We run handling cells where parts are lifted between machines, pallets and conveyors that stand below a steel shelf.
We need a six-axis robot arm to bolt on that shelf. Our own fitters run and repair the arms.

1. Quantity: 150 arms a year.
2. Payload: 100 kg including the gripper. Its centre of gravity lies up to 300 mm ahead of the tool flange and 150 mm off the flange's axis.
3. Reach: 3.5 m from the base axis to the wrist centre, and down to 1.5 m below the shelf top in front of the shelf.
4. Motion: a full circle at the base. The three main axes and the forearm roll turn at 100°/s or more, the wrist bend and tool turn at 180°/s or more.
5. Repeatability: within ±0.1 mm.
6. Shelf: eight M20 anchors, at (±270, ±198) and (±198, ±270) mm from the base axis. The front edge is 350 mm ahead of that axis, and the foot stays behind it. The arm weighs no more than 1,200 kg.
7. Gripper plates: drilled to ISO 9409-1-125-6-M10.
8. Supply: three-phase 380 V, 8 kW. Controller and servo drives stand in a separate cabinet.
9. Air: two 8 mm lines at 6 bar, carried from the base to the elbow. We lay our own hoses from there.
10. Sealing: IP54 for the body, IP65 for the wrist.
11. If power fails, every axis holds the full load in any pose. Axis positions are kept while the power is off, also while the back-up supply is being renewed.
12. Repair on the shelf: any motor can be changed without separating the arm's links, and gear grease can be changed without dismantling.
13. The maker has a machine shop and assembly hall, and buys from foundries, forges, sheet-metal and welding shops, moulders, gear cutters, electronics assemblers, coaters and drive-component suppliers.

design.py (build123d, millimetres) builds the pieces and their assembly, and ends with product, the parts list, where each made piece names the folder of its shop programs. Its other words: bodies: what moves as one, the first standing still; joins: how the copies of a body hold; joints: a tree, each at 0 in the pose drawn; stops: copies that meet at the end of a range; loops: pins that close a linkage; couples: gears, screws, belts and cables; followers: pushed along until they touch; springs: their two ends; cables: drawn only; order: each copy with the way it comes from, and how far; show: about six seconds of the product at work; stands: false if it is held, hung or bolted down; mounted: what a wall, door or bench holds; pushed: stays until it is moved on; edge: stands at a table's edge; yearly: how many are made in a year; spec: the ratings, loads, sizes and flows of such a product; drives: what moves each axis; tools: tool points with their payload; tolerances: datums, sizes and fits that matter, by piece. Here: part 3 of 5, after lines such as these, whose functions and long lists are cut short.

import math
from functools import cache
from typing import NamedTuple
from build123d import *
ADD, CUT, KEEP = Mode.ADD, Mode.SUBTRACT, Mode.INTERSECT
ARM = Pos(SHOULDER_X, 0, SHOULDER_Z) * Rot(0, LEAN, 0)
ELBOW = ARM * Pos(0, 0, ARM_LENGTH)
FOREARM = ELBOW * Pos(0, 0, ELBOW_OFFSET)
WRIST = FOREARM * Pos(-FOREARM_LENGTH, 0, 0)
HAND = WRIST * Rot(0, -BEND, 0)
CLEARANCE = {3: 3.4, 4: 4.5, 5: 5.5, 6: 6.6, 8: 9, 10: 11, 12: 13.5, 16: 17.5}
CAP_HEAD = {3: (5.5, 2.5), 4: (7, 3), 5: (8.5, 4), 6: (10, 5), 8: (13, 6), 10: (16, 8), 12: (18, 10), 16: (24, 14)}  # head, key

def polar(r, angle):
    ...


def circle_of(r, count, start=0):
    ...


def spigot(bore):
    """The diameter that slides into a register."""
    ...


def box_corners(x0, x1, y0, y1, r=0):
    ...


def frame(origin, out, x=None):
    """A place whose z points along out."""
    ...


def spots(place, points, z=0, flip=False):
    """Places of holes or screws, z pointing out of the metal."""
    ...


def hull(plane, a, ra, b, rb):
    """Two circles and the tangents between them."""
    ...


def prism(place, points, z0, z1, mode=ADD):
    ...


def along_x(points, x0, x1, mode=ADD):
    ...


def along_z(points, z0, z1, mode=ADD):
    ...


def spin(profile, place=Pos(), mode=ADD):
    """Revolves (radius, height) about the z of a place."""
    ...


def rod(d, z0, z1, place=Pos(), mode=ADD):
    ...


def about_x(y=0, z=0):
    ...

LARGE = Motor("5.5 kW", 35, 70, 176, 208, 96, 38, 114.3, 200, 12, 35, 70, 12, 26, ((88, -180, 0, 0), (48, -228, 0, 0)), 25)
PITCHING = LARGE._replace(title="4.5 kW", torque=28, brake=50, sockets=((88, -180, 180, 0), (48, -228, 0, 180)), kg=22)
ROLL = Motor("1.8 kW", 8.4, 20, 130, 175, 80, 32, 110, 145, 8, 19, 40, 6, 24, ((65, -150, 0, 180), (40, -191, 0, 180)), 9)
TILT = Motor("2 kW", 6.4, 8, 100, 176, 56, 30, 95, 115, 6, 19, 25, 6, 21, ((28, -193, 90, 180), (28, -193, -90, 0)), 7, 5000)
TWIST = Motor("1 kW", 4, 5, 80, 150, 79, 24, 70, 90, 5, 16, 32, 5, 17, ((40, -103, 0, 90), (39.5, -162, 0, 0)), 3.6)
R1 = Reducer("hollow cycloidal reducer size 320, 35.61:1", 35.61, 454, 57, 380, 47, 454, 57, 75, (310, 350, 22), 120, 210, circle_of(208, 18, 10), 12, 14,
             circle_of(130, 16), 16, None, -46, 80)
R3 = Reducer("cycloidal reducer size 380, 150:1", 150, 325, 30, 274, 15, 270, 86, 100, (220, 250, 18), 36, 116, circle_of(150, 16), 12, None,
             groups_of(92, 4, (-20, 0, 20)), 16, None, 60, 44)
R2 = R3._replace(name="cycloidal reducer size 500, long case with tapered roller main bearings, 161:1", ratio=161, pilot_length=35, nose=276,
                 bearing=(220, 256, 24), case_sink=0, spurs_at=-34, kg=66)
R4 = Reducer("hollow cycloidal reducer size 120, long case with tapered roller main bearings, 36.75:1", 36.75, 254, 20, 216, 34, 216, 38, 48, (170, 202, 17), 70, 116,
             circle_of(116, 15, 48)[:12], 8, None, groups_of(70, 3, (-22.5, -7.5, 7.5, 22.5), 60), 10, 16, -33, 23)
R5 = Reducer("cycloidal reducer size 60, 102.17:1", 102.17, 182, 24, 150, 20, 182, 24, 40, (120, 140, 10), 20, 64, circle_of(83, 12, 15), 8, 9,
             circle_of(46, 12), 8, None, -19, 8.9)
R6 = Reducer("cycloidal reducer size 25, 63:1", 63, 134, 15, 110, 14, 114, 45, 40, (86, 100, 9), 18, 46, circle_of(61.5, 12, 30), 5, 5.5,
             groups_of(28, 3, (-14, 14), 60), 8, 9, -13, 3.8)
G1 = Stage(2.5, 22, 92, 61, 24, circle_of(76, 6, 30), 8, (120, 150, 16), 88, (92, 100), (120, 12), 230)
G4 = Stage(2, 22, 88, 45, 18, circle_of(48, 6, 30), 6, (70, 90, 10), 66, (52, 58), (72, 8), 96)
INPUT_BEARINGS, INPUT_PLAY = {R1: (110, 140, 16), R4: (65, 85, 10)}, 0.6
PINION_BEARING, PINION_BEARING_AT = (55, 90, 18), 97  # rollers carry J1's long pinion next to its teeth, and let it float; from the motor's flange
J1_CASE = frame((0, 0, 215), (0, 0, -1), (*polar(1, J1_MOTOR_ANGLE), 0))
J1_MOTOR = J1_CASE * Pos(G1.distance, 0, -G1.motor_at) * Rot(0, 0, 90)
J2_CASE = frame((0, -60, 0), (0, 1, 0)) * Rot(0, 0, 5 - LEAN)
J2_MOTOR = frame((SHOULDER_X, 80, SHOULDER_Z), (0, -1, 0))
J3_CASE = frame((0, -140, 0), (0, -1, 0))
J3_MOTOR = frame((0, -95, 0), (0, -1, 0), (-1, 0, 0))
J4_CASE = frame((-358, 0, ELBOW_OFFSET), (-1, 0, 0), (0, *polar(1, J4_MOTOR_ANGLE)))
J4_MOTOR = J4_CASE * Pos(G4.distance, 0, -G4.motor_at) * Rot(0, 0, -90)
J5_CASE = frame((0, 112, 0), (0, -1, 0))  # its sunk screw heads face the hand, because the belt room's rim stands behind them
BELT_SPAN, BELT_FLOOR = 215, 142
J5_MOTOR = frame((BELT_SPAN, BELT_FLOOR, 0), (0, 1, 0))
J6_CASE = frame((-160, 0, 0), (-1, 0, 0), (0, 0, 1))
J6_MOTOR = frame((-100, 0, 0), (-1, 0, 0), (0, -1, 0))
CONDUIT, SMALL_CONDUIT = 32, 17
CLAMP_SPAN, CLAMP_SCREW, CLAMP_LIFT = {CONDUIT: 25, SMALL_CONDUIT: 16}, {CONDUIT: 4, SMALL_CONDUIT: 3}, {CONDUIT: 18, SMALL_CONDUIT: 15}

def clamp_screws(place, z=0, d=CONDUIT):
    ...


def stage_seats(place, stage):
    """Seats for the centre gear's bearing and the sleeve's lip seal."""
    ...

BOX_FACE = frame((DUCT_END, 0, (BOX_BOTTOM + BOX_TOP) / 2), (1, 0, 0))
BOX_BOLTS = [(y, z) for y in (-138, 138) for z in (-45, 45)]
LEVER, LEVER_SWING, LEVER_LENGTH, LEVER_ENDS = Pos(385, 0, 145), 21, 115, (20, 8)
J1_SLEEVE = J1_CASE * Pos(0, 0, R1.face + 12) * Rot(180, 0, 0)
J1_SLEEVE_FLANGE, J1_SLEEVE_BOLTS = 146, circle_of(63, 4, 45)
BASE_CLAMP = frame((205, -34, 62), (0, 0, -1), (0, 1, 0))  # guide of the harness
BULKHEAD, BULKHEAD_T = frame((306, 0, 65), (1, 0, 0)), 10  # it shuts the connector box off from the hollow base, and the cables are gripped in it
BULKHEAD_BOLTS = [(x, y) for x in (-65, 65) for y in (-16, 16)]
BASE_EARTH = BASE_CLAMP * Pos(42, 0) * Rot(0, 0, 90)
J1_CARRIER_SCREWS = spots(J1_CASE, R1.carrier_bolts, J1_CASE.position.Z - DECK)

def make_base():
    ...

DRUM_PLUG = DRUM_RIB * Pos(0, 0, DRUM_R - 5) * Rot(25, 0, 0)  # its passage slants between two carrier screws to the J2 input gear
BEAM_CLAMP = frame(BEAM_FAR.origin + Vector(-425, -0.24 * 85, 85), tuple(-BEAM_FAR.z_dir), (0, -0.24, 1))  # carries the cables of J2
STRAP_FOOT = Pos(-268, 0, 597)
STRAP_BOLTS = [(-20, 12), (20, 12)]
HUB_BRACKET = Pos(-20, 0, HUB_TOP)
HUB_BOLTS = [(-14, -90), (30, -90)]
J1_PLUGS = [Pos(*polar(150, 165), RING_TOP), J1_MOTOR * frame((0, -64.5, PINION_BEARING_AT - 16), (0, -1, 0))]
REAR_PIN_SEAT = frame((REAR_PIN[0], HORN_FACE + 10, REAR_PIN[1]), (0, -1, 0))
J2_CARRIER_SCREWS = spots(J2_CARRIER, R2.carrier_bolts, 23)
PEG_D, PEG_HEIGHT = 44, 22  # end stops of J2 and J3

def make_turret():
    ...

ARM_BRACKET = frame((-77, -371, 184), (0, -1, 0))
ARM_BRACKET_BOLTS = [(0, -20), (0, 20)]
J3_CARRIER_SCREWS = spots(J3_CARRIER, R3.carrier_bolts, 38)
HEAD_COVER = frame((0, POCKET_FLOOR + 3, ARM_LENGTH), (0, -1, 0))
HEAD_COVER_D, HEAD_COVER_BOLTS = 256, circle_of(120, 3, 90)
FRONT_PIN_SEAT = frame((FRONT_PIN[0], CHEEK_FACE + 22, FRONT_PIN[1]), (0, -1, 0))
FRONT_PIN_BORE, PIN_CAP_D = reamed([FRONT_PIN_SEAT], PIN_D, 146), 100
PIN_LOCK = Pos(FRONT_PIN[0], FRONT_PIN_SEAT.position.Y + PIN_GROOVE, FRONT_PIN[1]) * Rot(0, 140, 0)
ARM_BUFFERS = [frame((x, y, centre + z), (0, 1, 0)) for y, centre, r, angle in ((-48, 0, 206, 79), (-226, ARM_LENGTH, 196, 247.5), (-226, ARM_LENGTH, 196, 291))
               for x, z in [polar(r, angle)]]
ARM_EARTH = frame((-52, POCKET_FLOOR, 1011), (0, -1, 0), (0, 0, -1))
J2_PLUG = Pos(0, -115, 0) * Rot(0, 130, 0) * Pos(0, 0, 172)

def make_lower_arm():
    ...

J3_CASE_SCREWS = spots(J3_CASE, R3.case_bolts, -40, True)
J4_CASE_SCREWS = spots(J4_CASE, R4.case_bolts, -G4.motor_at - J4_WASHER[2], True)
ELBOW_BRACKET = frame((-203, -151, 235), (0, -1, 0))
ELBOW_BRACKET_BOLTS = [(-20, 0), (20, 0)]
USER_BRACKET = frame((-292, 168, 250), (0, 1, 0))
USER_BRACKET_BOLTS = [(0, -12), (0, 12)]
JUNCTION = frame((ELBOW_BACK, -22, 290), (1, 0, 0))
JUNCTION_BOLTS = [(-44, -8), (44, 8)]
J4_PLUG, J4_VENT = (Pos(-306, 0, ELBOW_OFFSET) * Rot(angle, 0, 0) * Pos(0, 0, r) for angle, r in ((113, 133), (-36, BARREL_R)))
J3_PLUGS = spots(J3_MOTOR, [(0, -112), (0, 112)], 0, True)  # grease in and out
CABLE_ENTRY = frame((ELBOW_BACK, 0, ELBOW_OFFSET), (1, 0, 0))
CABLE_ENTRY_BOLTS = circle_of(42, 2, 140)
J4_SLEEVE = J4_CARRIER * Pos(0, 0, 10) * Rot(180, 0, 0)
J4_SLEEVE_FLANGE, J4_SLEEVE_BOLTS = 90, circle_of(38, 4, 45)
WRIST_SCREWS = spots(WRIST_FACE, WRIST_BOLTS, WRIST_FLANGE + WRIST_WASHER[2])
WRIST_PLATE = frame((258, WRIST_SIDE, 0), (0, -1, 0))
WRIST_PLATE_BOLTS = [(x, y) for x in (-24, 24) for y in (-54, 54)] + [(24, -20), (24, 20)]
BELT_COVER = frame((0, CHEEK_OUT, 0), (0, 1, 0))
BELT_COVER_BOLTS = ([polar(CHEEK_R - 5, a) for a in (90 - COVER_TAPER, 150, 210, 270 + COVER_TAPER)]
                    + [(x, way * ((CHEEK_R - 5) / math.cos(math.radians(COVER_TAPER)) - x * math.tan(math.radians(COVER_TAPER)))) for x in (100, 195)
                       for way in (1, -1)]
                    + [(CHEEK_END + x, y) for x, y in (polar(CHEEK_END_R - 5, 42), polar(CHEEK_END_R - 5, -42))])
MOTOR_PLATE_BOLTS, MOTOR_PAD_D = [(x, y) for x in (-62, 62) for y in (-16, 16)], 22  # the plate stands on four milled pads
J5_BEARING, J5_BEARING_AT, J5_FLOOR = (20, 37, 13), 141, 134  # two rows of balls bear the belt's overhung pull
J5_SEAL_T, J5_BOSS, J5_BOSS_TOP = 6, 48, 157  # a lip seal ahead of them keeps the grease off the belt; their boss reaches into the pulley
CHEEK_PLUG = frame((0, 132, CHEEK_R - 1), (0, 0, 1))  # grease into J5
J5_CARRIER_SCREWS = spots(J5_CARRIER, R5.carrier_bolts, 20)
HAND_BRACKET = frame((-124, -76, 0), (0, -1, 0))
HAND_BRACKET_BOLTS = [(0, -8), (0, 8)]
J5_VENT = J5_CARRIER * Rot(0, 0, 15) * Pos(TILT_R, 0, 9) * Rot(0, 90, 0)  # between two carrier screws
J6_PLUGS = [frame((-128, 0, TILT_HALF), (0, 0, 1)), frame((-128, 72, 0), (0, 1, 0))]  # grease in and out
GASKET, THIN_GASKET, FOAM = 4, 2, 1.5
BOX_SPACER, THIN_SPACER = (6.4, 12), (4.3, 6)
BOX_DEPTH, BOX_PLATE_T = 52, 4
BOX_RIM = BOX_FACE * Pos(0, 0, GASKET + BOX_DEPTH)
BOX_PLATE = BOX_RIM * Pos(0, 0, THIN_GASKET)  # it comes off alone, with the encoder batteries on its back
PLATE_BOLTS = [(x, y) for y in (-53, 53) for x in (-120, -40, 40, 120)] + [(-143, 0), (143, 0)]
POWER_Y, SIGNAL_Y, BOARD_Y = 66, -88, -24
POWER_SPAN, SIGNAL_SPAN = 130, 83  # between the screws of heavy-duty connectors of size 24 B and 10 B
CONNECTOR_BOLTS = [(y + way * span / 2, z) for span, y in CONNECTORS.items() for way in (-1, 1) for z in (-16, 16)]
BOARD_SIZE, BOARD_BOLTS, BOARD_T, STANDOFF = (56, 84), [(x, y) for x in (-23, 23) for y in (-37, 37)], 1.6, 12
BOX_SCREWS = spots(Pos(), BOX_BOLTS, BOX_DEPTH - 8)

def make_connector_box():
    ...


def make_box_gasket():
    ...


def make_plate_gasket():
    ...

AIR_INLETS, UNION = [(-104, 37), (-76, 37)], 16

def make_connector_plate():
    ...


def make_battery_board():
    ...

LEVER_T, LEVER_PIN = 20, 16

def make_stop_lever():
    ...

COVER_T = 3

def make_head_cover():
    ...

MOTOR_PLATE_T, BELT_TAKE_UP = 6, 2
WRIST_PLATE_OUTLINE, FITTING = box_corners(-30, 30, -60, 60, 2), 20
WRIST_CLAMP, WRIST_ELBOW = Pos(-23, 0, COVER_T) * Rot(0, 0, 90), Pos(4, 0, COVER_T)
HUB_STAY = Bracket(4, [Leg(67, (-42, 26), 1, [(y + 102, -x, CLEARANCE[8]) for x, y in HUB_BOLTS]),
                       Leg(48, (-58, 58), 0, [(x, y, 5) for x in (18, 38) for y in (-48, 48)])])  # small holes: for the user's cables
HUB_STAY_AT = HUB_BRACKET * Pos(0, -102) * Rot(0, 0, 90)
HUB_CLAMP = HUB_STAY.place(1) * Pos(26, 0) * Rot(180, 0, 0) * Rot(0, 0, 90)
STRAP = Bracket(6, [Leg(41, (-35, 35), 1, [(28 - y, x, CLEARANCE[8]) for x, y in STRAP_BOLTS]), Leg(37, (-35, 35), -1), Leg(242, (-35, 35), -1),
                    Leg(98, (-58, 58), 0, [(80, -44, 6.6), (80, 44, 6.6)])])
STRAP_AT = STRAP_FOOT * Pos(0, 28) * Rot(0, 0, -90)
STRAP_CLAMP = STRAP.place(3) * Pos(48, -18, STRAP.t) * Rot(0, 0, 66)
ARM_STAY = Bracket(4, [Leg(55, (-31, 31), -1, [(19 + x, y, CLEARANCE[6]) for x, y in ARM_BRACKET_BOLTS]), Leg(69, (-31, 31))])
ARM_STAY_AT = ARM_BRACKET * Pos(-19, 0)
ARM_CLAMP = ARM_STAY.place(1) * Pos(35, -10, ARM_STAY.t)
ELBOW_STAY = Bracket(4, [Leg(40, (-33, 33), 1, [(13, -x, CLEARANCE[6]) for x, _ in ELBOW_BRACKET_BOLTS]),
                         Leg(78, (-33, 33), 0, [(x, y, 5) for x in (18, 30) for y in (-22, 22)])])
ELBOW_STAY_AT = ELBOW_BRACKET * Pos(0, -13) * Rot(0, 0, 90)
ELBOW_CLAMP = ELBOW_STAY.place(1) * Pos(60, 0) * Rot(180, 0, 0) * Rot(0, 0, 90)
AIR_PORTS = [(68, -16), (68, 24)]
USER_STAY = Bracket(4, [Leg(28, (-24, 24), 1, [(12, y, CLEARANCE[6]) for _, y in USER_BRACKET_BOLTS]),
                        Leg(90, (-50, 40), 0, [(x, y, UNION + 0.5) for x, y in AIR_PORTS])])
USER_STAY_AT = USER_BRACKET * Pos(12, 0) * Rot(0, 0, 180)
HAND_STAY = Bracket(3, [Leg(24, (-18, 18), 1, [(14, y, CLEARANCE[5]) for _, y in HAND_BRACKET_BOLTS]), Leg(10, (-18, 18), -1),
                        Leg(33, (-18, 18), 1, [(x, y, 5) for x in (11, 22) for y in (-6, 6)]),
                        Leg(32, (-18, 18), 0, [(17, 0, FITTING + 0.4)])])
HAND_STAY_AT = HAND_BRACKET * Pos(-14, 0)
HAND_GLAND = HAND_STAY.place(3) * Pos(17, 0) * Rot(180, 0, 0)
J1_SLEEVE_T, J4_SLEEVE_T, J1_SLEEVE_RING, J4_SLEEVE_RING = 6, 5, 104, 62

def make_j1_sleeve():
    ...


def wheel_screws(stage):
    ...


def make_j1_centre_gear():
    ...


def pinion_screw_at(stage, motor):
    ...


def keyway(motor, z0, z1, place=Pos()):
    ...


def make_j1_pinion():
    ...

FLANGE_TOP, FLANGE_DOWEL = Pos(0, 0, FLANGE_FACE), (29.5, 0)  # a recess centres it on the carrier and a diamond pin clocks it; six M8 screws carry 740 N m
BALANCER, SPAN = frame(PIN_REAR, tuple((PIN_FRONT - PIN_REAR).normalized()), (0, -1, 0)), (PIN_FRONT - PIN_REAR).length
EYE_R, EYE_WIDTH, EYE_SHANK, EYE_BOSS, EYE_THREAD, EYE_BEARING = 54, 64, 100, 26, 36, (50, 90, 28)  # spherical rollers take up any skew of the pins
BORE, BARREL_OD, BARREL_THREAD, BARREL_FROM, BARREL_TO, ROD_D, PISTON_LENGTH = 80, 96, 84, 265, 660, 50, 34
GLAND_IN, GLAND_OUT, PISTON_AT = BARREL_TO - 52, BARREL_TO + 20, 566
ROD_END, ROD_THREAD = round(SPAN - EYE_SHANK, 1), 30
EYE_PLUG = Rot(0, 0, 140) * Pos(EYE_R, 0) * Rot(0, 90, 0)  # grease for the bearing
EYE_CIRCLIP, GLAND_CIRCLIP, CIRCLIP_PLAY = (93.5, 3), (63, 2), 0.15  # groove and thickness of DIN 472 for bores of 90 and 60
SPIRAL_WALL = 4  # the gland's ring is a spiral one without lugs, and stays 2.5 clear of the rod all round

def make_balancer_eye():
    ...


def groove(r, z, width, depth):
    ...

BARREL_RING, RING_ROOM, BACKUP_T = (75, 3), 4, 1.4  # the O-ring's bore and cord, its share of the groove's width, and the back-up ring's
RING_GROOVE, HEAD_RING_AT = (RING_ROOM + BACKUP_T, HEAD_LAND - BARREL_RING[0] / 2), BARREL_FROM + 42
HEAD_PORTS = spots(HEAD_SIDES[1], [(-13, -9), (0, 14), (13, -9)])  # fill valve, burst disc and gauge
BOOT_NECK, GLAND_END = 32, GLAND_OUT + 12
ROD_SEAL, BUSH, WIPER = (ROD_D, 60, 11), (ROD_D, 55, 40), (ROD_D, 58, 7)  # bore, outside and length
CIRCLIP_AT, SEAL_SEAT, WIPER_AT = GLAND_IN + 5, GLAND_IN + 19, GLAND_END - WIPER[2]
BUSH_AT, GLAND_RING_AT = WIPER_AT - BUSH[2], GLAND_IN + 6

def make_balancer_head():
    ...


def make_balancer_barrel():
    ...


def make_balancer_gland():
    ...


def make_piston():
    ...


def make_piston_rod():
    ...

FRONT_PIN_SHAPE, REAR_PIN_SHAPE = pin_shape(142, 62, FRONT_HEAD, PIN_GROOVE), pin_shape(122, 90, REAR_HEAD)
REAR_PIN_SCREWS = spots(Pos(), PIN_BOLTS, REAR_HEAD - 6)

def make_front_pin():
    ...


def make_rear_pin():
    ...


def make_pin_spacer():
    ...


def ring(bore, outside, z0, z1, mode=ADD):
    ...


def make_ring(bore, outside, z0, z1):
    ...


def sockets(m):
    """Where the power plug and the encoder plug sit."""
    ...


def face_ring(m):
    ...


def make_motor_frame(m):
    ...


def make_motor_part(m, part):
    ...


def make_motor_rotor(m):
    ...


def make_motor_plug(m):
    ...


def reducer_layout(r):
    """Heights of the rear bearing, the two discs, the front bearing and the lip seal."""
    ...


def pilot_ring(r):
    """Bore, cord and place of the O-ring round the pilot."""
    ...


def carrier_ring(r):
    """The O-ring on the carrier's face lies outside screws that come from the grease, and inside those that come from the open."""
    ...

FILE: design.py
def hollow_of(r):
    return {R1.name: 124, R4.name: 74, R5.name: 24, R6.name: 21}.get(r.name, 56)


def input_bearing_at(r):
    return reducer_layout(r)[3]


def post(r, angle, grow=0):
    inner, outer, half = max(0.29 * r.bearing[0], hollow_of(r) / 2 + 10) - grow, 0.465 * r.bearing[0] + grow, 31 + grow
    with BuildSketch() as sketch:
        with BuildLine():
            for radius in (inner, outer):
                ThreePointArc(*[polar(radius, angle + a) for a in (-half, 0, half)])
            for a in (-half, half):
                Line(polar(inner, angle + a), polar(outer, angle + a))
        make_face()
    return sketch.sketch


def crank_sizes(r):
    """Diameters of a crankshaft's journals, eccentrics and spur gear, and that gear's width."""
    return round(0.12 * r.bearing[0]), round(0.16 * r.bearing[0]), r.crank_circle - r.sun - 0.6, round(0.6 * r.bearing[2])


def cranks(r):
    return spots(Pos(), circle_of(r.crank_circle / 2, 3))


@cache
def make_reducer_case(r):
    low, high = reducer_layout(r)[1:3]
    (ring_bore, cord, place), seat, pilot = pilot_ring(r), r.bearing[1] / 2, spigot(r.pilot) / 2
    nose = [(r.nose / 2, r.flange_length), (r.nose / 2, r.nose_length)] if r.nose < r.flange else []
    with BuildPart() as case:
        spin([(seat, -r.pilot_length), (pilot - 1, -r.pilot_length), (pilot, 1 - r.pilot_length),
              *groove(pilot, place.position.Z - 0.7 * cord, 1.4 * cord, pilot - ring_bore / 2), (pilot, 0), (r.flange / 2, 0),
              (r.flange / 2, r.flange_length - 1), (r.flange / 2 - 1, r.flange_length), *nose, (seat, r.nose_length), (seat, high + 1), (seat - 3, high + 1),
              (seat - 3, low - 1), (seat, low - 1)])
        if r is R2:  # its case turns, and carries a grease baffle
            spin([(r.sun / 2 + 0.5, -r.pilot_length - 1.8), (seat + 3, -r.pilot_length - 1.8), (seat + 3, -r.pilot_length), (seat, -r.pilot_length),
                  (seat, -r.pilot_length - 0.5), (r.sun / 2 + 0.5, -r.pilot_length - 0.5)])
        rod(r.case_screw if r.case_sink is None else CLEARANCE[r.case_screw], 0, r.flange_length - 2 * (r.case_sink is None), spots(Pos(), r.case_bolts), CUT)
        if r.case_sink:
            rod(CAP_HEAD[r.case_screw][0] + 0.4, r.flange_length - r.case_sink, r.flange_length, spots(Pos(), r.case_bolts), CUT)
    return case.part


@cache
def make_reducer_carrier(r):
    low, high = reducer_layout(r)[1:3]
    journal, _, spur, width = crank_sizes(r)
    d, seal = spigot(r.bearing[0]), carrier_ring(r)[0]
    with BuildPart() as carrier:
        ring(hollow_of(r), d, -r.pilot_length, low - 0.5)
        spin([(hollow_of(r) / 2, high + 0.5), (d / 2, high + 0.5), (d / 2, r.face - 0.5), (d / 2 - 0.5, r.face), (hollow_of(r) / 2, r.face)])
        for angle in (60, 180, 300):
            extrude(Pos(0, 0, low - 0.5) * post(r, angle), high - low + 1, dir=(0, 0, 1))
        rod(journal, -r.pilot_length, max(high + 0.6 * width, r.spurs_at + width), cranks(r), CUT)
        rod(spur + 1, r.spurs_at - 1, r.spurs_at + width + 0.5, cranks(r), CUT)
        ring(seal - 0.8, seal + 5.8, r.face - 2, r.face, CUT)
        if r in INPUT_BEARINGS:
            rod(INPUT_BEARINGS[r][1], high, input_bearing_at(r) + INPUT_BEARINGS[r][2] + INPUT_PLAY, mode=CUT)
        if r is R6:
            rod(6, r.face - 9, r.face, Pos(*FLANGE_DOWEL), CUT)
        bolts = spots(Pos(), r.carrier_bolts)
        if r.carrier_sink:
            rod(CLEARANCE[r.carrier_screw], -r.pilot_length, r.face, bolts, CUT)
            rod(CAP_HEAD[r.carrier_screw][0] + 0.5, -r.pilot_length, r.carrier_sink - r.pilot_length, bolts, CUT)
        else:
            rod(r.carrier_screw, r.face - carrier_thread(r), r.face, bolts, CUT)
    return carrier.part


def carrier_thread(r):
    return 28 if r.carrier_screw == 16 else 18


@cache
def make_reducer_disc(r):
    low, high = reducer_layout(r)[1:3]
    thickness = (high - low) / 2 - 0.25
    with BuildPart() as disc:
        ring(hollow_of(r) + 2, r.bearing[1] - 6.4, 0, thickness)
        for angle in (60, 180, 300):
            extrude(post(r, angle, 1), thickness, dir=(0, 0, 1), mode=CUT)
        rod(crank_sizes(r)[1], 0, thickness, cranks(r), CUT)
    return disc.part


def discs(r):
    low, high = reducer_layout(r)[1:3]
    return [Pos(0, 0, low), Pos(0, 0, (low + high) / 2 + 0.25)]


@cache
def make_reducer_crank(r):
    low, high = reducer_layout(r)[1:3]
    journal, eccentric, spur, width = crank_sizes(r)
    with BuildPart() as crank:
        rod(journal, 1 - r.pilot_length, max(high + 0.6 * width, r.spurs_at + width))
        rod(eccentric, low, high)
        rod(spur, r.spurs_at, r.spurs_at + width)
    return crank.part


@cache
def make_main_bearing(r):
    bore, outside, width = spigot(r.bearing[0]) / 2, r.bearing[1] / 2 - 0.03, r.bearing[2]
    a, b = bore + (outside - bore) / 3, outside - (outside - bore) / 3
    with BuildPart() as bearing:
        spin([(bore, 0), (a, 0), (a, 1), (b, 1), (b, 0), (outside, 0), (outside, width), (b, width), (b, width - 1), (a, width - 1), (a, width), (bore, width)])
    return bearing.part


def main_bearings(r):
    rear, _, _, front, _ = reducer_layout(r)
    return [Pos(0, 0, rear), Pos(0, 0, front)]


@cache
def make_lip_seal(bore, outside, width, z=0):
    """Its lip points to +z, toward what it holds back."""
    with BuildPart() as seal:
        spin([(bore / 2, z), (outside / 2, z), (outside / 2, z + width), (outside / 2 - 1.5, z + width), (outside / 2 - 1.5, z + 1.5),
              (bore / 2 + 1.5, z + 1.5), (bore / 2 + 1.5, z + 0.7 * width), (bore / 2, z + 0.7 * width)])
    return seal.part


def make_sleeve_seal(stage):
    """Its rubber case is 0.3 over its bore."""
    return make_lip_seal(stage.sleeve[1], stage.seal[0] + 0.3, stage.seal[1])


def make_reducer_seal(r):
    width = round(0.5 * r.bearing[2])
    return Rot(180, 0, 0) * make_lip_seal(r.bearing[0], r.bearing[1], width, -reducer_layout(r)[4])


@cache
def make_hollow_input(r, stage):
    """The sun gear of a hollow reducer, with the shoulder that takes the centre gear."""
    shoulder, rim = -stage.shoulder, math.hypot(*stage.bolts[0]) + stage.screw + 1
    (journal, _, width), journal_at = INPUT_BEARINGS[r], input_bearing_at(r)
    with BuildPart() as sun:
        ring(stage.sleeve[1] + 4, r.sun - 0.02, -stage.bearing_at - stage.bearing[2], journal_at)
        ring(stage.sleeve[1] + 2, journal + 0.01, journal_at - 3, journal_at + width)
        ring(r.sun - 1, stage.bearing[0] + 0.01, -stage.bearing_at - stage.bearing[2], -stage.bearing_at)
        ring(r.sun - 1, 2 * rim, shoulder, -r.pilot_length - 2)
        rod(stage.screw, shoulder, -r.pilot_length - 2, spots(Pos(), stage.bolts), CUT)
    return sun.part


@cache
def make_input_gear(r, m, flange_at, way):
    """The sun gear that is keyed on a motor's shaft, in that motor's coordinates; its screw bears on the far end."""
    teeth = sorted(way * (z - flange_at) for z in (r.spurs_at, r.spurs_at + crank_sizes(r)[3]))
    with BuildPart() as sun:
        rod(1.5 * m.shaft, 7, m.shaft_length + 6)
        rod(r.sun - 3, 7, teeth[0])
        rod(r.sun, *teeth)
        rod(m.shaft, 7, m.shaft_length, mode=CUT)
        rod(CLEARANCE[m.end_screw], 7, teeth[1], mode=CUT)
        keyway(m, 7, m.shaft_length)
    return sun.part


J2_INPUT, J3_INPUT, J6_INPUT = (R2, LARGE, 140, -1), (R3, PITCHING, J3_CASE.position.Y - J3_MOTOR.position.Y, 1), (R6, TWIST, -60, 1)


def input_end(r, _, flange_at, way):
    return Pos(0, 0, max(way * (z - flange_at) for z in (r.spurs_at, r.spurs_at + crank_sizes(r)[3])))


# ---------------------------------------------------------------- bought: J5 belt drive, HTD 5M
BELT_PITCH, BELT_WIDTH, BELT_T, PULLEY_Y, PULLEY_WIDTH, MOTOR_TEETH, INPUT_TEETH = 5, 20, 1.7, 151, 24, 36, 40
J5_INPUT = frame((0, BELT_FLOOR, 0), (0, 1, 0))
INPUT_SHAFT, INPUT_FLAT = TILT._replace(shaft=20), 8


def pulley_radius(teeth):
    return teeth * BELT_PITCH / 2 / math.pi - 0.57


@cache
def make_j5_input():
    teeth = BELT_FLOOR - J5_CASE.position.Y
    with BuildPart() as shaft:
        rod(R5.sun, -teeth - R5.spurs_at - crank_sizes(R5)[3], INPUT_SHAFT.shaft_length)
        rod(J5_BEARING[0] + 0.01, J5_BEARING_AT - BELT_FLOOR, J5_BEARING_AT + J5_BEARING[2] - BELT_FLOOR)
        along_z(box_corners(INPUT_FLAT, 12, -10, 10), J5_BOSS_TOP - BELT_FLOOR, INPUT_SHAFT.shaft_length, CUT)
        rod(6, INPUT_SHAFT.shaft_length - 15, INPUT_SHAFT.shaft_length, mode=CUT)
    return shaft.part


PULLEY_SCREW = Pos(0, 0, TILT.shaft_length + 2)


@cache
def make_pulley(teeth, m):
    r, z0 = pulley_radius(teeth), PULLEY_Y - BELT_FLOOR
    with BuildPart() as pulley:
        rod(2 * r, z0, z0 + PULLEY_WIDTH)
        rod(3.1, z0, z0 + PULLEY_WIDTH, spots(Pos(), circle_of(r - 0.6, teeth)), CUT)
        for z in (z0, z0 + PULLEY_WIDTH - 1.5) * (m is TILT):
            rod(2 * r + 6, z, z + 1.5)
        rod(m.shaft, z0, m.shaft_length, mode=CUT)
        rod(CLEARANCE[6], z0, z0 + PULLEY_WIDTH, mode=CUT)
        rod(12, 0, PULLEY_WIDTH, PULLEY_SCREW, CUT)
        if m is TILT:
            keyway(m, z0, m.shaft_length)
        else:
            along_z(box_corners(INPUT_FLAT, 12, -10, 10), z0, m.shaft_length)
            rod(J5_BOSS + 3, z0, J5_BOSS_TOP + 1 - BELT_FLOOR, mode=CUT)
    return pulley.part


def make_belt():
    plane = Plane.XY.offset(PULLEY_Y - BELT_FLOOR + (PULLEY_WIDTH - BELT_WIDTH) / 2)
    with BuildPart() as belt:
        for grow, mode in ((BELT_T, ADD), (0, CUT)):
            extrude(hull(plane, (0, 0), pulley_radius(INPUT_TEETH) + grow, (BELT_SPAN, 0), pulley_radius(MOTOR_TEETH) + grow), BELT_WIDTH, dir=(0, 0, 1),
                    mode=mode)
    return belt.part


# ---------------------------------------------------------------- bought: standard parts
def socket(key, top, depth):
    along_z(circle_of(key / math.sqrt(3), 6), top - depth, top, CUT)


def shank(d, length):
    tip = min(0.6, 0.12 * d)
    return [(0, -length), (d / 2 - tip, -length), (d / 2, tip - length), (d / 2, 0)]


@cache
def make_cap_screw(d, length):
    head, key = CAP_HEAD[d]
    with BuildPart() as screw:
        spin([*shank(d, length), (head / 2, 0), (head / 2, 0.9 * d), (head / 2 - 0.09 * d, d), (0, d)])
        socket(key, d, 0.55 * d)
    return screw.part


@cache
def make_button_screw(d, length):
    head, key = {3: (5.7, 2), 4: (7.6, 2.5), 5: (9.5, 3), 6: (10.5, 4)}[d]
    with BuildPart() as screw:
        spin([*shank(d, length), (head / 2, 0), (head / 2, 0.08 * d), (0.45 * head, 0.22 * d), (0.33 * head, 0.42 * d), (0.2 * head, 0.55 * d), (0, 0.55 * d)])
        socket(key, 0.55 * d, 0.33 * d)
    return screw.part


@cache
def make_set_screw(d, length):
    with BuildPart() as screw:
        spin([*shank(d, length), (0, 0)])
        socket(d / 2, 0, 0.39 * d)
    return screw.part


def make_shoulder_screw():
    with BuildPart() as screw:
        spin([*shank(12, 18), (LEVER_PIN / 2 - 0.03, 0), (LEVER_PIN / 2 - 0.03, LEVER_T + 0.3), (12, LEVER_T + 0.3), (12, LEVER_T + 11.3), (0, LEVER_T + 11.3)])
        socket(8, LEVER_T + 11.3, 6.5)
    return screw.part


def make_dowel(d, length):
    with BuildPart() as pin:
        spin([(0, 0), (0.4 * d, 0), (d / 2, 0.1 * d), (d / 2, length - 0.1 * d), (0.4 * d, length), (0, length)])
    return pin.part


def make_diamond_pin(d, head, length):
    """Its head is relieved to two lands, so it locates along y only."""
    land = [(0.3 * d, 0), (0.17 * d, d / 2), (-0.17 * d, d / 2)]
    with BuildPart() as pin:
        along_z(land + [(-x, -y) for x, y in land], length / 2, length)
        rod(head, length / 2, length, mode=KEEP)
        rod(d, 0, length / 2)
        add(make_dowel(d, length), mode=KEEP)
    return pin.part


@cache
def make_o_ring(bore, cord):
    with BuildPart() as seal:
        Torus((bore + cord) / 2, cord / 2)
    return seal.part


@cache
def make_backup_ring(bore, outside, t):
    """A scarf cut lets it open over the land."""
    slit, run = 0.2, t / math.tan(math.radians(30))
    with BuildPart() as backup:
        ring(bore, outside, 0, t)
        along_x([(0, 0), (slit, 0), (slit + run, t), (run, t)], 0, outside, CUT)
    return backup.part


def make_inner_ring(bore, outside, width):
    return make_ring(bore, bore + 0.4 * (outside - bore), 0, width)


def make_outer_ring(bore, outside, width):
    return make_ring(bore + 0.4 * (outside - bore) + 0.1, outside, 0, width)


def make_ball_race(bore, outside, width, outer):
    """A ring of a deep-groove bearing."""
    with BuildPart() as race:
        add((make_outer_ring if outer else make_inner_ring)(bore, outside, width))
        with Locations(Pos(0, 0, width / 2)):
            Torus((bore + outside) / 4, (outside - bore) / 8 + 0.03 * outer, mode=CUT if outer else ADD)
    return race.part


@cache
def make_circlip(d, t):
    with BuildPart() as clip:
        ring(0.87 * d, d + 0.3, 0, t)  # springs out against the groove
        along_z(box_corners(0, d, -0.1 * d, 0.1 * d), 0, t, CUT)
        rod(0.03 * d, 0, t, spots(Pos(), [polar(0.462 * d, a) for a in (-19, 19)]), CUT)
    return clip.part


def make_spiral_ring(d, t):
    """Two turns of flat wire; a notch in the end of each takes the blade that winds it out."""
    with BuildPart() as spiral:
        ring(d - 2 * SPIRAL_WALL, d + 0.3, 0, t)  # springs out against the groove
        for way, z in ((1, 0), (-1, t / 2)):
            along_z(box_corners(0, d, way * 2, way * 8), z, z + t / 2, CUT)
            rod(SPIRAL_WALL, z, z + t / 2, Pos(*polar(d / 2, way * 21)), CUT)
    return spiral.part


BUFFER_D, BUFFER_HEIGHT, LUG_T, LUG_END, VALVE_SEAL = PEG_D + 20, PEG_HEIGHT + 2, 1, 22, 1.5


@cache
def make_buffer():
    with BuildPart() as buffer:
        spin([(PEG_D / 2 + 0.2, 2), (BUFFER_D / 2, 2), (BUFFER_D / 2, BUFFER_HEIGHT, 2), (3.3, BUFFER_HEIGHT), (3.3, PEG_HEIGHT),
              (PEG_D / 2 + 0.2, PEG_HEIGHT)])
    return buffer.part


def make_pin_cap():
    r = PIN_CAP_D / 2 + 0.2
    with BuildPart() as cap:
        spin([(r - 2.5, 0), (r - 0.7, 0), (r, 1), (r, 10, 0.5), (0, 10), (0, 8), (r - 2.5, 8)])
    return cap.part


@cache
def make_earth_lug():
    with BuildPart() as lug:
        extrude(hull(Plane.XY, (0, 0), 6, (12, 0), 3), LUG_T, dir=(0, 0, 1))
        rod(6.4, 10, LUG_END, about_x(0, 3.5))
        rod(6.4, 0, LUG_T, mode=CUT)
    return lug.part


def clamp_axis(d=CONDUIT):
    """The conduit's line through its clamp."""
    return frame((0, 0, CLAMP_LIFT[d]), (0, 1, 0))


@cache
def make_conduit_clamp(d, play=0.2):
    """With more play it is a guide, in which the conduit turns and slides."""
    span, width, ear = CLAMP_SPAN[d], 0.6 * d, CLAMP_SCREW[d]
    with BuildPart() as clamp:
        rod(d + play + 4.8, -width / 2, width / 2, clamp_axis(d))
        along_z(box_corners(-span - 6, span + 6, -width / 2, width / 2, 3), 0, ear)
        along_z(box_corners(-d / 3, d / 3, -width / 2, width / 2), 0, CLAMP_LIFT[d])
        along_z(box_corners(-span, span, -width, width), -2, 0, CUT)
        rod(d + play, -width, width, clamp_axis(d), CUT)
        rod(CLEARANCE[ear], 0, ear, clamp_screws(Pos(), 0, d), CUT)
    return clamp.part


ELBOW_OUTLET = frame((-19, 0, CLAMP_LIFT[SMALL_CONDUIT]), (-1, 0, 0))


def make_conduit_elbow():
    bend, bore = CLAMP_LIFT[SMALL_CONDUIT] - 4, SMALL_CONDUIT + 0.2
    with BuildPart() as elbow:
        along_z(circle_of(FITTING / 2 + 3.5, 6, 30), 0, 4)
        rod(FITTING, -9, 0)
        rod(bore, -9, 4, mode=CUT)
        with BuildSketch(Plane.XY.offset(4)):
            Circle(FITTING / 2 + 0.5)
            Circle(bore / 2, mode=CUT)
        revolve(axis=Axis((-bend, 0, 4), (0, -1, 0)), revolution_arc=90)
        spin(box_corners(bore / 2, FITTING / 2 + 0.5, ELBOW_OUTLET.position.X + bend, 0), ELBOW_OUTLET)
    return elbow.part


WRIST_CABLES, ENTRY_T = {11: (6, -12), 6: (6, 12), SMALL_CONDUIT: (-11, 1)}, 10  # diameter, and place in the cable entry


def make_cable_entry():
    with BuildPart() as entry:
        rod(70, 0, ENTRY_T)
        extrude(hull(Plane.XY, CABLE_ENTRY_BOLTS[0], 5, CABLE_ENTRY_BOLTS[1], 5), 4, dir=(0, 0, 1))
        rod(CLEARANCE[4], 0, 4, spots(Pos(), CABLE_ENTRY_BOLTS), CUT)
        for d, at in WRIST_CABLES.items():
            rod(d, 0, ENTRY_T, Pos(*at), CUT)
    return entry.part


BASE_ENTRY_T = 17
BASE_CABLES = {"conduit": (CONDUIT, -34, -4), "J1 power": (14, 6, -10), "J2 power": (14, 28, -10), "J1 encoder": (8, 6, 12), "J2 encoder": (8, 28, 12),
               "earth": (4, 46, 0)}  # diameter, and place in the bulkhead


def make_base_entry():
    with BuildPart() as entry:
        along_z(box_corners(-73.5, 73.5, -29, 29, 4), 0, BASE_ENTRY_T)
        rod(CLEARANCE[5], 0, BASE_ENTRY_T, spots(Pos(), BULKHEAD_BOLTS), CUT)
        for d, x, y in BASE_CABLES.values():
            rod(d, 0, BASE_ENTRY_T, Pos(x, y), CUT)
    return entry.part


@cache
def make_wear_ring(d):
    with BuildPart() as protector:
        spin([(d / 2, -0.4 * d), (0.58 * d, -0.4 * d), (0.8 * d, 0, 0.6 * d), (0.58 * d, 0.4 * d), (d / 2, 0.4 * d)])
    return protector.part


@cache
def make_fitting(thread, bore, length):
    with BuildPart() as fitting:
        along_z(circle_of(thread / 2 + 3.5, 6, 30), 0, 5)
        rod(thread + 2, 5, length)
        rod(thread, -9, 0)
        rod(bore, -9, length, mode=CUT)
    return fitting.part


J6_LEADS = [(3.5, 0), (-3.5, 0)]


def make_conduit_fitting():
    with BuildPart() as fitting:
        add(make_fitting(FITTING, SMALL_CONDUIT + 0.2, 12))
        rod(SMALL_CONDUIT + 1, -9, -1)  # a sealing insert shuts the conduit round J6's two cables
        rod(6, -9, -1, spots(Pos(), J6_LEADS), CUT)
    return fitting.part


@cache
def make_lock_nut(thread):
    with BuildPart() as nut:
        along_z(circle_of(thread / 2 + 3.5, 6, 30), -4, 0)
        rod(thread, -4, 0, mode=CUT)
    return nut.part


CONNECTOR_FLANGE, CONNECTOR_INSERT = 4, -24


@cache
def make_base_connector(span):
    half = span / 2
    with BuildPart() as connector:
        along_z(box_corners(-half - 5, half + 5, -22, 22, 3), 0, CONNECTOR_FLANGE)
        along_z(box_corners(5.5 - half, half - 5.5, -26, 26, 5), CONNECTOR_FLANGE, 52)
        along_z(box_corners(4.5 - half, half - 4.5, -15, 15, 3), 52, 70)
        along_z(box_corners(11.5 - half, half - 11.5, -17, 17, 3), CONNECTOR_INSERT, 0)
        rod(CLEARANCE[4], 0, CONNECTOR_FLANGE, spots(Pos(), [(x, y) for x in (-half, half) for y in (-16, 16)]), CUT)
    return connector.part


JUNCTION_DEPTH, JUNCTION_GLAND = 88, 8
JUNCTION_LEADS = {"J3 power": (14, -22, -8), "J3 encoder": (8, 1, -12), "J4 power": (10, 22, 10), "J4 encoder": (7, 20, -10)}  # diameter, and place of the gland
WRIST_PLUG, WRIST_PLUG_HALF = frame((15, -30, 62), (0, -1, 0)), 22  # under the box; its leads run straight on into the cable entry


def make_junction_box():
    with BuildPart() as box:
        along_z(box_corners(-35, 35, -22, 22, 4), 0, JUNCTION_DEPTH)
        along_z(box_corners(-52, 52, -16, 16, 4), 0, 4)
        rod(CLEARANCE[5], 0, 4, spots(Pos(), JUNCTION_BOLTS), CUT)
        for d, x, y in JUNCTION_LEADS.values():
            prism(Pos(x, y), circle_of(d / 2 + 4, 6), JUNCTION_DEPTH, JUNCTION_DEPTH + JUNCTION_GLAND)
        prism(WRIST_PLUG, box_corners(-17, 17, -19, 19, 3), -8, 6)  # the socket
        prism(WRIST_PLUG, box_corners(15, 17, -2, 2), 0, 6, CUT)
    return box.part


def make_wrist_plug():
    with BuildPart() as plug:
        along_z(box_corners(-20, 20, -WRIST_PLUG_HALF, WRIST_PLUG_HALF, 4), 0, 54)
        along_z(box_corners(-17.1, 17.1, -19.1, 19.1, 3), 0, 6, CUT)
        along_z(box_corners(15.2, 18, -1.8, 1.8), 0, 6)  # the key
    return plug.part


BOOT_R, BOOT_FOLDS, BOOT_STRETCH = 37, 20, 0.055


def make_boot():
    start, end = GLAND_END, ROD_END - 15
    step, neck, cuff = (end - start) / BOOT_FOLDS, BOOT_NECK / (1 + BOOT_STRETCH), ROD_D / 2 / (1 + BOOT_STRETCH)
    folds = [(r, start + (k + part) * step) for k in range(BOOT_FOLDS) for r, part in ((BOOT_R - 3, 0), (BOOT_R, 0.2), (BOOT_R, 0.8))] + [(BOOT_R - 3, end)]
    with BuildPart() as boot:
        spin([(neck, GLAND_OUT), (BOOT_R - 3, GLAND_OUT), *groove(BOOT_R - 3, GLAND_OUT + 3, 6, -0.8), *folds, *groove(BOOT_R - 3, end + 2, 6, -0.8),
              (BOOT_R - 3, ROD_END), (cuff, ROD_END), (cuff, end), *[(r - 1.2, z) for r, z in folds[::-1]], (neck, start)])
    return boot.part


def make_gas_fitting(d, height):
    """Fill valve, burst disc or gauge: a body on a hexagon, with a thread M12 x 1.5."""
    with BuildPart() as fitting:
        rod(12, -VALVE_SEAL - 12, 0)
        along_z(circle_of(9.8, 6), 0, 7)
        rod(d, 7, height)
    return fitting.part


# ---------------------------------------------------------------- where the copies lie
def on(place, places):
    return [place * p for p in places]


def on_each(places, shift):
    return [p * shift for p in places]


def behind(place, depth):
    return place * Pos(0, 0, -depth) * Rot(180, 0, 0)


def motor_screws(place, m):
    return spots(place, m.bolts, -m.flange, True)


def case_screws(place, r):
    return spots(place, r.case_bolts, r.flange_length - r.case_sink)


def through_screws(place, r):
    return spots(place, r.carrier_bolts, r.carrier_sink - r.pilot_length, True)


BOARD = behind(BOX_PLATE * Pos(BOARD_Y, 0), STANDOFF - BOX_PLATE_T)
J1_WHEEL, J4_WHEEL = behind(J1_CASE, G1.shoulder), behind(ELBOW * J4_CASE, G4.shoulder)
FLANGE = HAND * J6_CASE * Pos(0, 0, R6.face)
BUFFERS = on(ARM, ARM_BUFFERS)
PLUGS = [*J1_PLUGS, DRUM_PLUG, ARM * J2_PLUG, *on(ELBOW, [*J3_PLUGS, J4_PLUG, J4_VENT]), WRIST * CHEEK_PLUG, *on(HAND, [J5_VENT * Pos(0, 0, -1), *J6_PLUGS])]
BELT_LID, WRIST_LID = (WRIST * face * Pos(0, 0, THIN_GASKET) for face in (BELT_COVER, WRIST_PLATE))
THIN_SPACERS = spots(WRIST * BELT_COVER, BELT_COVER_BOLTS) + spots(WRIST * WRIST_PLATE, WRIST_PLATE_BOLTS)
EARTHS = [BASE_EARTH, ARM * ARM_EARTH]
EYES = [BALANCER * frame((0, 0, 0), (1, 0, 0), (0, 0, 1)), BALANCER * frame((0, 0, SPAN), (1, 0, 0), (0, 0, -1))]
SPACERS = [p for eye in EYES for p in (eye * Pos(0, 0, EYE_BEARING[2] / 2), behind(eye, EYE_BEARING[2] / 2))]
GUIDES, GUIDE_PLAY = [BASE_CLAMP, HUB_STAY_AT * HUB_CLAMP], 2
CLAMPS = [BEAM_CLAMP, STRAP_AT * STRAP_CLAMP, ARM * ARM_STAY_AT * ARM_CLAMP, ELBOW * ELBOW_STAY_AT * ELBOW_CLAMP]
GAS_PORTS = on_each(on(BALANCER, HEAD_PORTS), Pos(0, 0, VALVE_SEAL))
WEAR_RINGS = [frame((-735, -391, 450), (-0.22, 0.2, 0.95), (0.95, 0, 0.22)), ELBOW * frame((-44, -369, -34), (-0.15, -0.2, 1), (1, 0, 0.15))]
SMALL_WEAR_RING = HAND * frame((0, -130, 0), (1, 0, 0))
HAND_FITTING, WRIST_FITTING = HAND * HAND_STAY_AT * HAND_GLAND, WRIST_LID * WRIST_ELBOW
FITTING_NUTS = [HAND_FITTING * Pos(0, 0, -HAND_STAY.t), WRIST_FITTING * Pos(0, 0, -COVER_T)]

AIR_UNIONS = spots(ELBOW * USER_STAY_AT * USER_STAY.place(1), AIR_PORTS, 0, True) + on_each(spots(BOX_PLATE, AIR_INLETS, BOX_PLATE_T), Rot(0, 0, 30))
SCREWS = {
    "J1 sleeve": spots(J1_SLEEVE, J1_SLEEVE_BOLTS, J1_SLEEVE_T),
    "Base entry": spots(BULKHEAD, BULKHEAD_BOLTS, BASE_ENTRY_T),
    "Box": on(BOX_FACE * Pos(0, 0, GASKET), BOX_SCREWS),
    "Plate": spots(BOX_PLATE, PLATE_BOLTS, BOX_PLATE_T),
    "Connector": spots(BOX_PLATE, CONNECTOR_BOLTS, BOX_PLATE_T + CONNECTOR_FLANGE),
    "Board": spots(BOARD, BOARD_BOLTS, BOARD_T),
    "J1 carrier": J1_CARRIER_SCREWS,
    "J1 case": case_screws(J1_CASE, R1),
    "J1 gear": on(J1_WHEEL, wheel_screws(G1)),
    "J1 motor": motor_screws(J1_MOTOR, LARGE),
    "J2 case": case_screws(ARM * J2_CASE, R2),
    "J2 carrier": J2_CARRIER_SCREWS,
    "J2 motor": motor_screws(J2_MOTOR, LARGE),
    "Buffer": on_each(BUFFERS, Pos(0, 0, BUFFER_HEIGHT)),
    "Earth": on_each(EARTHS, Pos(0, 0, LUG_T)),
    "Cable entry": spots(ELBOW * CABLE_ENTRY, CABLE_ENTRY_BOLTS, 4),
    "Rear pin": on(REAR_PIN_SEAT, REAR_PIN_SCREWS),
    "J3 case": on(ELBOW, J3_CASE_SCREWS),
    "J3 carrier": on(ARM, J3_CARRIER_SCREWS),
    "Head cover": spots(ARM * HEAD_COVER, HEAD_COVER_BOLTS, COVER_T),
    "J3 motor": motor_screws(ELBOW * J3_MOTOR, PITCHING),
    "J4 case": on(ELBOW, J4_CASE_SCREWS),
    "J4 carrier": through_screws(ELBOW * J4_CASE, R4),
    "J4 gear": on(J4_WHEEL, wheel_screws(G4)),
    "J4 motor": motor_screws(ELBOW * J4_MOTOR, ROLL),
    "J4 sleeve": spots(FOREARM * J4_SLEEVE, J4_SLEEVE_BOLTS, J4_SLEEVE_T),
    "Wrist": on(WRIST, WRIST_SCREWS),
    "J5 case": case_screws(WRIST * J5_CASE, R5),
    "J5 carrier": on(HAND, J5_CARRIER_SCREWS),
    "J5 motor": motor_screws(WRIST * J5_MOTOR, TILT),
    "Motor plate": spots(WRIST * J5_MOTOR, MOTOR_PLATE_BOLTS, MOTOR_PLATE_T),
    "Pulley": [WRIST * J5_MOTOR * PULLEY_SCREW, WRIST * J5_INPUT * PULLEY_SCREW],
    "Belt cover": spots(BELT_LID, BELT_COVER_BOLTS, COVER_T),
    "J6 case": case_screws(HAND * J6_CASE, R6),
    "J6 carrier": through_screws(HAND * J6_CASE, R6),
    "J6 motor": motor_screws(HAND * J6_MOTOR, TWIST),
    "Turret bracket": spots(HUB_BRACKET, HUB_BOLTS, HUB_STAY.t) + spots(STRAP_FOOT, STRAP_BOLTS, STRAP.t),
    "Bracket": spots(ARM * ARM_BRACKET, ARM_BRACKET_BOLTS, ARM_STAY.t) + spots(ELBOW * ELBOW_BRACKET, ELBOW_BRACKET_BOLTS,
                                                                               ELBOW_STAY.t) + spots(ELBOW * USER_BRACKET, USER_BRACKET_BOLTS, USER_STAY.t),
    "Clamp": [p for clamp in GUIDES + CLAMPS for p in clamp_screws(clamp, CLAMP_SCREW[CONDUIT])],
    "Junction": spots(ELBOW * JUNCTION, JUNCTION_BOLTS, 4),
    "Wrist plate": spots(WRIST_LID, WRIST_PLATE_BOLTS, COVER_T),
    "Wrist clamp": clamp_screws(WRIST_LID * WRIST_CLAMP, CLAMP_SCREW[SMALL_CONDUIT], SMALL_CONDUIT),
    "Hand bracket": spots(HAND * HAND_BRACKET, HAND_BRACKET_BOLTS, HAND_STAY.t),
}

if __name__ == "__main__":
    assembly = Compound(children=[
        # base
        Pos() * make_base(),  # Base-1
        J1_SLEEVE * make_j1_sleeve(),  # J1 sleeve-1
        J1_SLEEVE * Pos(0, 0, 0.75) * make_o_ring(J1_SLEEVE_RING, 2),  # J1 sleeve O-ring-1
        *[place * make_cap_screw(5, 16) for place in SCREWS["J1 sleeve"]],  # J1 sleeve screw
        LEVER * make_stop_lever(),  # Stop lever-1
        LEVER * make_shoulder_screw(),  # Lever screw, thread lock-1
        BOX_FACE * Pos(0, 0, (1 - FOAM) * GASKET / 2) * make_box_gasket(),  # Box gasket-1
        *[place * make_ring(*BOX_SPACER, 0, GASKET) for place in spots(BOX_FACE, BOX_BOLTS)],  # Box spacer
        BOX_FACE * Pos(0, 0, GASKET) * make_connector_box(),  # Connector box-1
        *[place * make_cap_screw(6, 60) for place in SCREWS["Box"]],  # Box screw
        BULKHEAD * make_base_entry(),  # Base entry-1
        *[place * make_cap_screw(5, 25) for place in SCREWS["Base entry"]],  # Base entry screw, thread lock
        BOX_RIM * Pos(0, 0, (1 - FOAM) * THIN_GASKET / 2) * make_plate_gasket(),  # Plate gasket-1
        *[place * make_ring(*THIN_SPACER, 0, THIN_GASKET) for place in spots(BOX_RIM, PLATE_BOLTS)],  # Plate spacer
        BOX_PLATE * make_connector_plate(),  # Connector plate-1
        *[place * make_cap_screw(4, 16) for place in SCREWS["Plate"]],  # Plate screw, thread lock
        BOX_PLATE * Pos(POWER_Y, 0, BOX_PLATE_T) * make_base_connector(POWER_SPAN),  # Power connector-1
        BOX_PLATE * Pos(SIGNAL_Y, 0, BOX_PLATE_T) * make_base_connector(SIGNAL_SPAN),  # Encoder connector-1
        *[place * make_cap_screw(4, 8) for place in SCREWS["Connector"]],  # Connector screw, thread lock
        *[place * make_ring(3, 4.2, 0, STANDOFF) for place in spots(BOX_PLATE * Pos(BOARD_Y, 0), BOARD_BOLTS, BOX_PLATE_T, True)],  # Board standoff
        BOARD * make_battery_board(),  # Battery board-1
        *[place * make_cap_screw(3, 6) for place in SCREWS["Board"]],  # Board screw, thread lock
        # J1
        J1_CASE * make_reducer_case(R1),  # J1 reducer case-1
        J1_CASE * make_reducer_carrier(R1),  # J1 reducer carrier-1
        *[place * make_reducer_disc(R1) for place in on(J1_CASE, discs(R1))],  # J1 reducer disc
        *[place * make_reducer_crank(R1) for place in on(J1_CASE, cranks(R1))],  # J1 reducer crankshaft
        *[place * make_main_bearing(R1) for place in on(J1_CASE, main_bearings(R1))],  # J1 reducer main bearing
        J1_CASE * make_reducer_seal(R1),  # J1 reducer lip seal-1
        J1_CASE * pilot_ring(R1)[2] * make_o_ring(*pilot_ring(R1)[:2]),  # J1 case O-ring-1
        J1_CASE * carrier_ring(R1)[2] * make_o_ring(*carrier_ring(R1)[:2]),  # J1 carrier O-ring-1
        J1_CASE * make_hollow_input(R1, G1),  # J1 reducer input-1
        J1_CASE * Pos(0, 0, input_bearing_at(R1)) * make_inner_ring(*INPUT_BEARINGS[R1]),  # J1 input bearing inner ring-1
        J1_CASE * Pos(0, 0, input_bearing_at(R1)) * make_outer_ring(*INPUT_BEARINGS[R1]),  # J1 input bearing outer ring-1
        *[place * make_cap_screw(16, 60) for place in SCREWS["J1 carrier"]],  # J1 carrier screw
        *[place * make_cap_screw(12, 70) for place in SCREWS["J1 case"]],  # J1 case screw
        J1_WHEEL * make_j1_centre_gear(),  # J1 centre gear-1
        *[place * make_cap_screw(8, 25) for place in SCREWS["J1 gear"]],  # J1 gear screw, thread lock
        behind(J1_CASE, G1.bearing_at) * make_ball_race(*G1.bearing, outer=False),  # J1 gear bearing inner ring-1
        behind(J1_CASE, G1.bearing_at) * make_ball_race(*G1.bearing, outer=True),  # J1 gear bearing outer ring-1
        stage_seats(J1_CASE, G1)[-1].place * make_sleeve_seal(G1),  # J1 sleeve seal-1
        Pos() * make_turret(),  # Turret-1
        J1_MOTOR * make_motor_frame(LARGE),  # J1 motor frame-1
        J1_MOTOR * make_motor_rotor(LARGE),  # J1 motor rotor-1
        J1_MOTOR * make_motor_part(LARGE, "stator"),  # J1 motor stator-1
        J1_MOTOR * make_motor_part(LARGE, "brake"),  # J1 motor brake-1
        J1_MOTOR * make_motor_part(LARGE, "encoder"),  # J1 motor encoder-1
        J1_MOTOR * make_motor_part(LARGE, "front bearing"),  # J1 motor front bearing-1
        J1_MOTOR * make_motor_part(LARGE, "rear bearing"),  # J1 motor rear bearing-1
        *[place * make_motor_plug(LARGE) for place in on(J1_MOTOR, sockets(LARGE))],  # J1 motor plug
        J1_MOTOR * Pos(0, 0, -0.75) * make_o_ring(face_ring(LARGE), 2.5),  # J1 motor O-ring-1
        J1_MOTOR * make_j1_pinion(),  # J1 pinion-1
        J1_MOTOR * Pos(0, 0, PINION_BEARING_AT) * make_inner_ring(*PINION_BEARING),  # J1 pinion bearing inner ring-1
        J1_MOTOR * Pos(0, 0, PINION_BEARING_AT) * make_outer_ring(*PINION_BEARING),  # J1 pinion bearing outer ring-1
        J1_MOTOR * Pos(0, 0, pinion_screw_at(G1, LARGE)) * make_cap_screw(12, 110),  # J1 pinion screw, thread lock-1
        *[place * make_cap_screw(12, 35) for place in SCREWS["J1 motor"]],  # J1 motor screw
        # J2
        ARM * J2_CASE * make_reducer_case(R2),  # J2 reducer case-1
        ARM * J2_CASE * make_reducer_carrier(R2),  # J2 reducer carrier-1
        *[place * make_reducer_disc(R2) for place in on(ARM * J2_CASE, discs(R2))],  # J2 reducer disc
        *[place * make_reducer_crank(R2) for place in on(ARM * J2_CASE, cranks(R2))],  # J2 reducer crankshaft
        *[place * make_main_bearing(R2) for place in on(ARM * J2_CASE, main_bearings(R2))],  # J2 reducer main bearing
        ARM * J2_CASE * make_reducer_seal(R2),  # J2 reducer lip seal-1
        ARM * J2_CASE * pilot_ring(R2)[2] * make_o_ring(*pilot_ring(R2)[:2]),  # J2 case O-ring-1
        ARM * J2_CASE * carrier_ring(R2)[2] * make_o_ring(*carrier_ring(R2)[:2]),  # J2 carrier O-ring-1
        *[place * make_cap_screw(12, 50) for place in SCREWS["J2 case"]],  # J2 case screw
        *[place * make_cap_screw(16, 45) for place in SCREWS["J2 carrier"]],  # J2 carrier screw
        J2_MOTOR * make_motor_frame(LARGE),  # J2 motor frame-1
        J2_MOTOR * make_motor_rotor(LARGE),  # J2 motor rotor-1
        J2_MOTOR * make_motor_part(LARGE, "stator"),  # J2 motor stator-1
        J2_MOTOR * make_motor_part(LARGE, "brake"),  # J2 motor brake-1
        J2_MOTOR * make_motor_part(LARGE, "encoder"),  # J2 motor encoder-1
        J2_MOTOR * make_motor_part(LARGE, "front bearing"),  # J2 motor front bearing-1
        J2_MOTOR * make_motor_part(LARGE, "rear bearing"),  # J2 motor rear bearing-1
        *[place * make_motor_plug(LARGE) for place in on(J2_MOTOR, sockets(LARGE))],  # J2 motor plug
        J2_MOTOR * Pos(0, 0, -0.75) * make_o_ring(face_ring(LARGE), 2.5),  # J2 motor O-ring-1
        J2_MOTOR * make_input_gear(*J2_INPUT),  # J2 reducer input-1
        J2_MOTOR * input_end(*J2_INPUT) * make_cap_screw(12, 130),  # J2 input screw, thread lock-1
        *[place * make_cap_screw(12, 35) for place in SCREWS["J2 motor"]],  # J2 motor screw
        ARM * make_lower_arm(),  # Lower arm-1
        *[place * make_buffer() for place in BUFFERS],  # Stop buffer
        *[place * make_button_screw(6, 12) for place in SCREWS["Buffer"]],  # Buffer screw, thread lock
        # balancer
        *[place * make_balancer_eye() for place in EYES],  # Balancer eye
        *[place * make_inner_ring(*EYE_BEARING) for place in on_each(EYES, Pos(0, 0, -EYE_BEARING[2] / 2))],  # Eye bearing inner ring
        *[place * make_outer_ring(*EYE_BEARING) for place in on_each(EYES, Pos(0, 0, -EYE_BEARING[2] / 2))],  # Eye bearing outer ring
        *[place * make_circlip(*EYE_CIRCLIP) for place in on_each(EYES, Pos(0, 0, EYE_BEARING[2] / 2))],  # Eye circlip
        *[place * make_set_screw(10, 8) for place in on_each(EYES, EYE_PLUG)],  # Eye plug
        *[place * make_pin_spacer() for place in SPACERS],  # Pin spacer
        BALANCER * make_balancer_head(),  # Balancer head-1
        BALANCER * Pos(0, 0, HEAD_RING_AT + RING_ROOM / 2) * make_o_ring(*BARREL_RING),  # Head O-ring-1
        BALANCER * Pos(0, 0, HEAD_RING_AT - BACKUP_T) * make_backup_ring(BARREL_RING[0], BORE, BACKUP_T),  # Back-up ring-1
        *[place * make_ring(12.7, 18, -VALVE_SEAL, 0) for place in GAS_PORTS],  # Valve seal
        GAS_PORTS[0] * make_gas_fitting(9, 16),  # Fill valve-1
        GAS_PORTS[1] * make_gas_fitting(14, 11),  # Burst disc-1
        GAS_PORTS[2] * make_gas_fitting(23, 20),  # Pressure gauge-1
        BALANCER * make_balancer_barrel(),  # Balancer barrel-1
        BALANCER * make_balancer_gland(),  # Balancer gland-1
        BALANCER * Pos(0, 0, GLAND_RING_AT + RING_ROOM / 2) * make_o_ring(*BARREL_RING),  # Gland O-ring-1
        BALANCER * Pos(0, 0, GLAND_RING_AT + RING_ROOM) * make_backup_ring(BARREL_RING[0], BORE, BACKUP_T),  # Back-up ring-2
        behind(BALANCER, -SEAL_SEAT) * make_lip_seal(ROD_SEAL[0] - 0.5, ROD_SEAL[1] + 0.3, ROD_SEAL[2]),  # Rod seal-1
        BALANCER * Pos(0, 0, CIRCLIP_AT) * make_spiral_ring(*GLAND_CIRCLIP),  # Gland circlip-1
        BALANCER * make_ring(BUSH[0] + 0.04, BUSH[1] + 0.04, BUSH_AT, WIPER_AT),  # Rod bush-1
        BALANCER * Pos(0, 0, WIPER_AT) * make_lip_seal(WIPER[0] - 0.5, WIPER[1] + 0.3, WIPER[2]),  # Rod wiper-1
        BALANCER * make_piston_rod(),  # Piston rod-1
        BALANCER * make_piston(),  # Piston-1
        BALANCER * make_boot(),  # Boot-1
        ARM * FRONT_PIN_SEAT * make_front_pin(),  # Front pin-1
        ARM * PIN_LOCK * Pos(0, 0, FRONT_PIN_SHAPE.outside[3][0] + 30) * make_set_screw(10, 30),  # Pin lock screw, thread lock-1
        ARM * FRONT_PIN_SEAT * make_pin_cap(),  # Pin cap-1
        REAR_PIN_SEAT * make_rear_pin(),  # Rear pin-1
        *[place * make_cap_screw(6, 12) for place in SCREWS["Rear pin"]],  # Rear pin screw, thread lock
        # J3
        ELBOW * J3_CASE * make_reducer_case(R3),  # J3 reducer case-1
        ELBOW * J3_CASE * make_reducer_carrier(R3),  # J3 reducer carrier-1
        *[place * make_reducer_disc(R3) for place in on(ELBOW * J3_CASE, discs(R3))],  # J3 reducer disc
        *[place * make_reducer_crank(R3) for place in on(ELBOW * J3_CASE, cranks(R3))],  # J3 reducer crankshaft
        *[place * make_main_bearing(R3) for place in on(ELBOW * J3_CASE, main_bearings(R3))],  # J3 reducer main bearing
        ELBOW * J3_CASE * make_reducer_seal(R3),  # J3 reducer lip seal-1
        ELBOW * J3_CASE * pilot_ring(R3)[2] * make_o_ring(*pilot_ring(R3)[:2]),  # J3 case O-ring-1
        ELBOW * J3_CASE * carrier_ring(R3)[2] * make_o_ring(*carrier_ring(R3)[:2]),  # J3 carrier O-ring-1
        *[place * make_cap_screw(12, 60) for place in SCREWS["J3 case"]],  # J3 case screw
        *[place * make_cap_screw(16, 60) for place in SCREWS["J3 carrier"]],  # J3 carrier screw
        ARM * HEAD_COVER * make_head_cover(),  # Head cover-1
        *[place * make_button_screw(4, 10) for place in SCREWS["Head cover"]],  # Head cover screw, thread lock
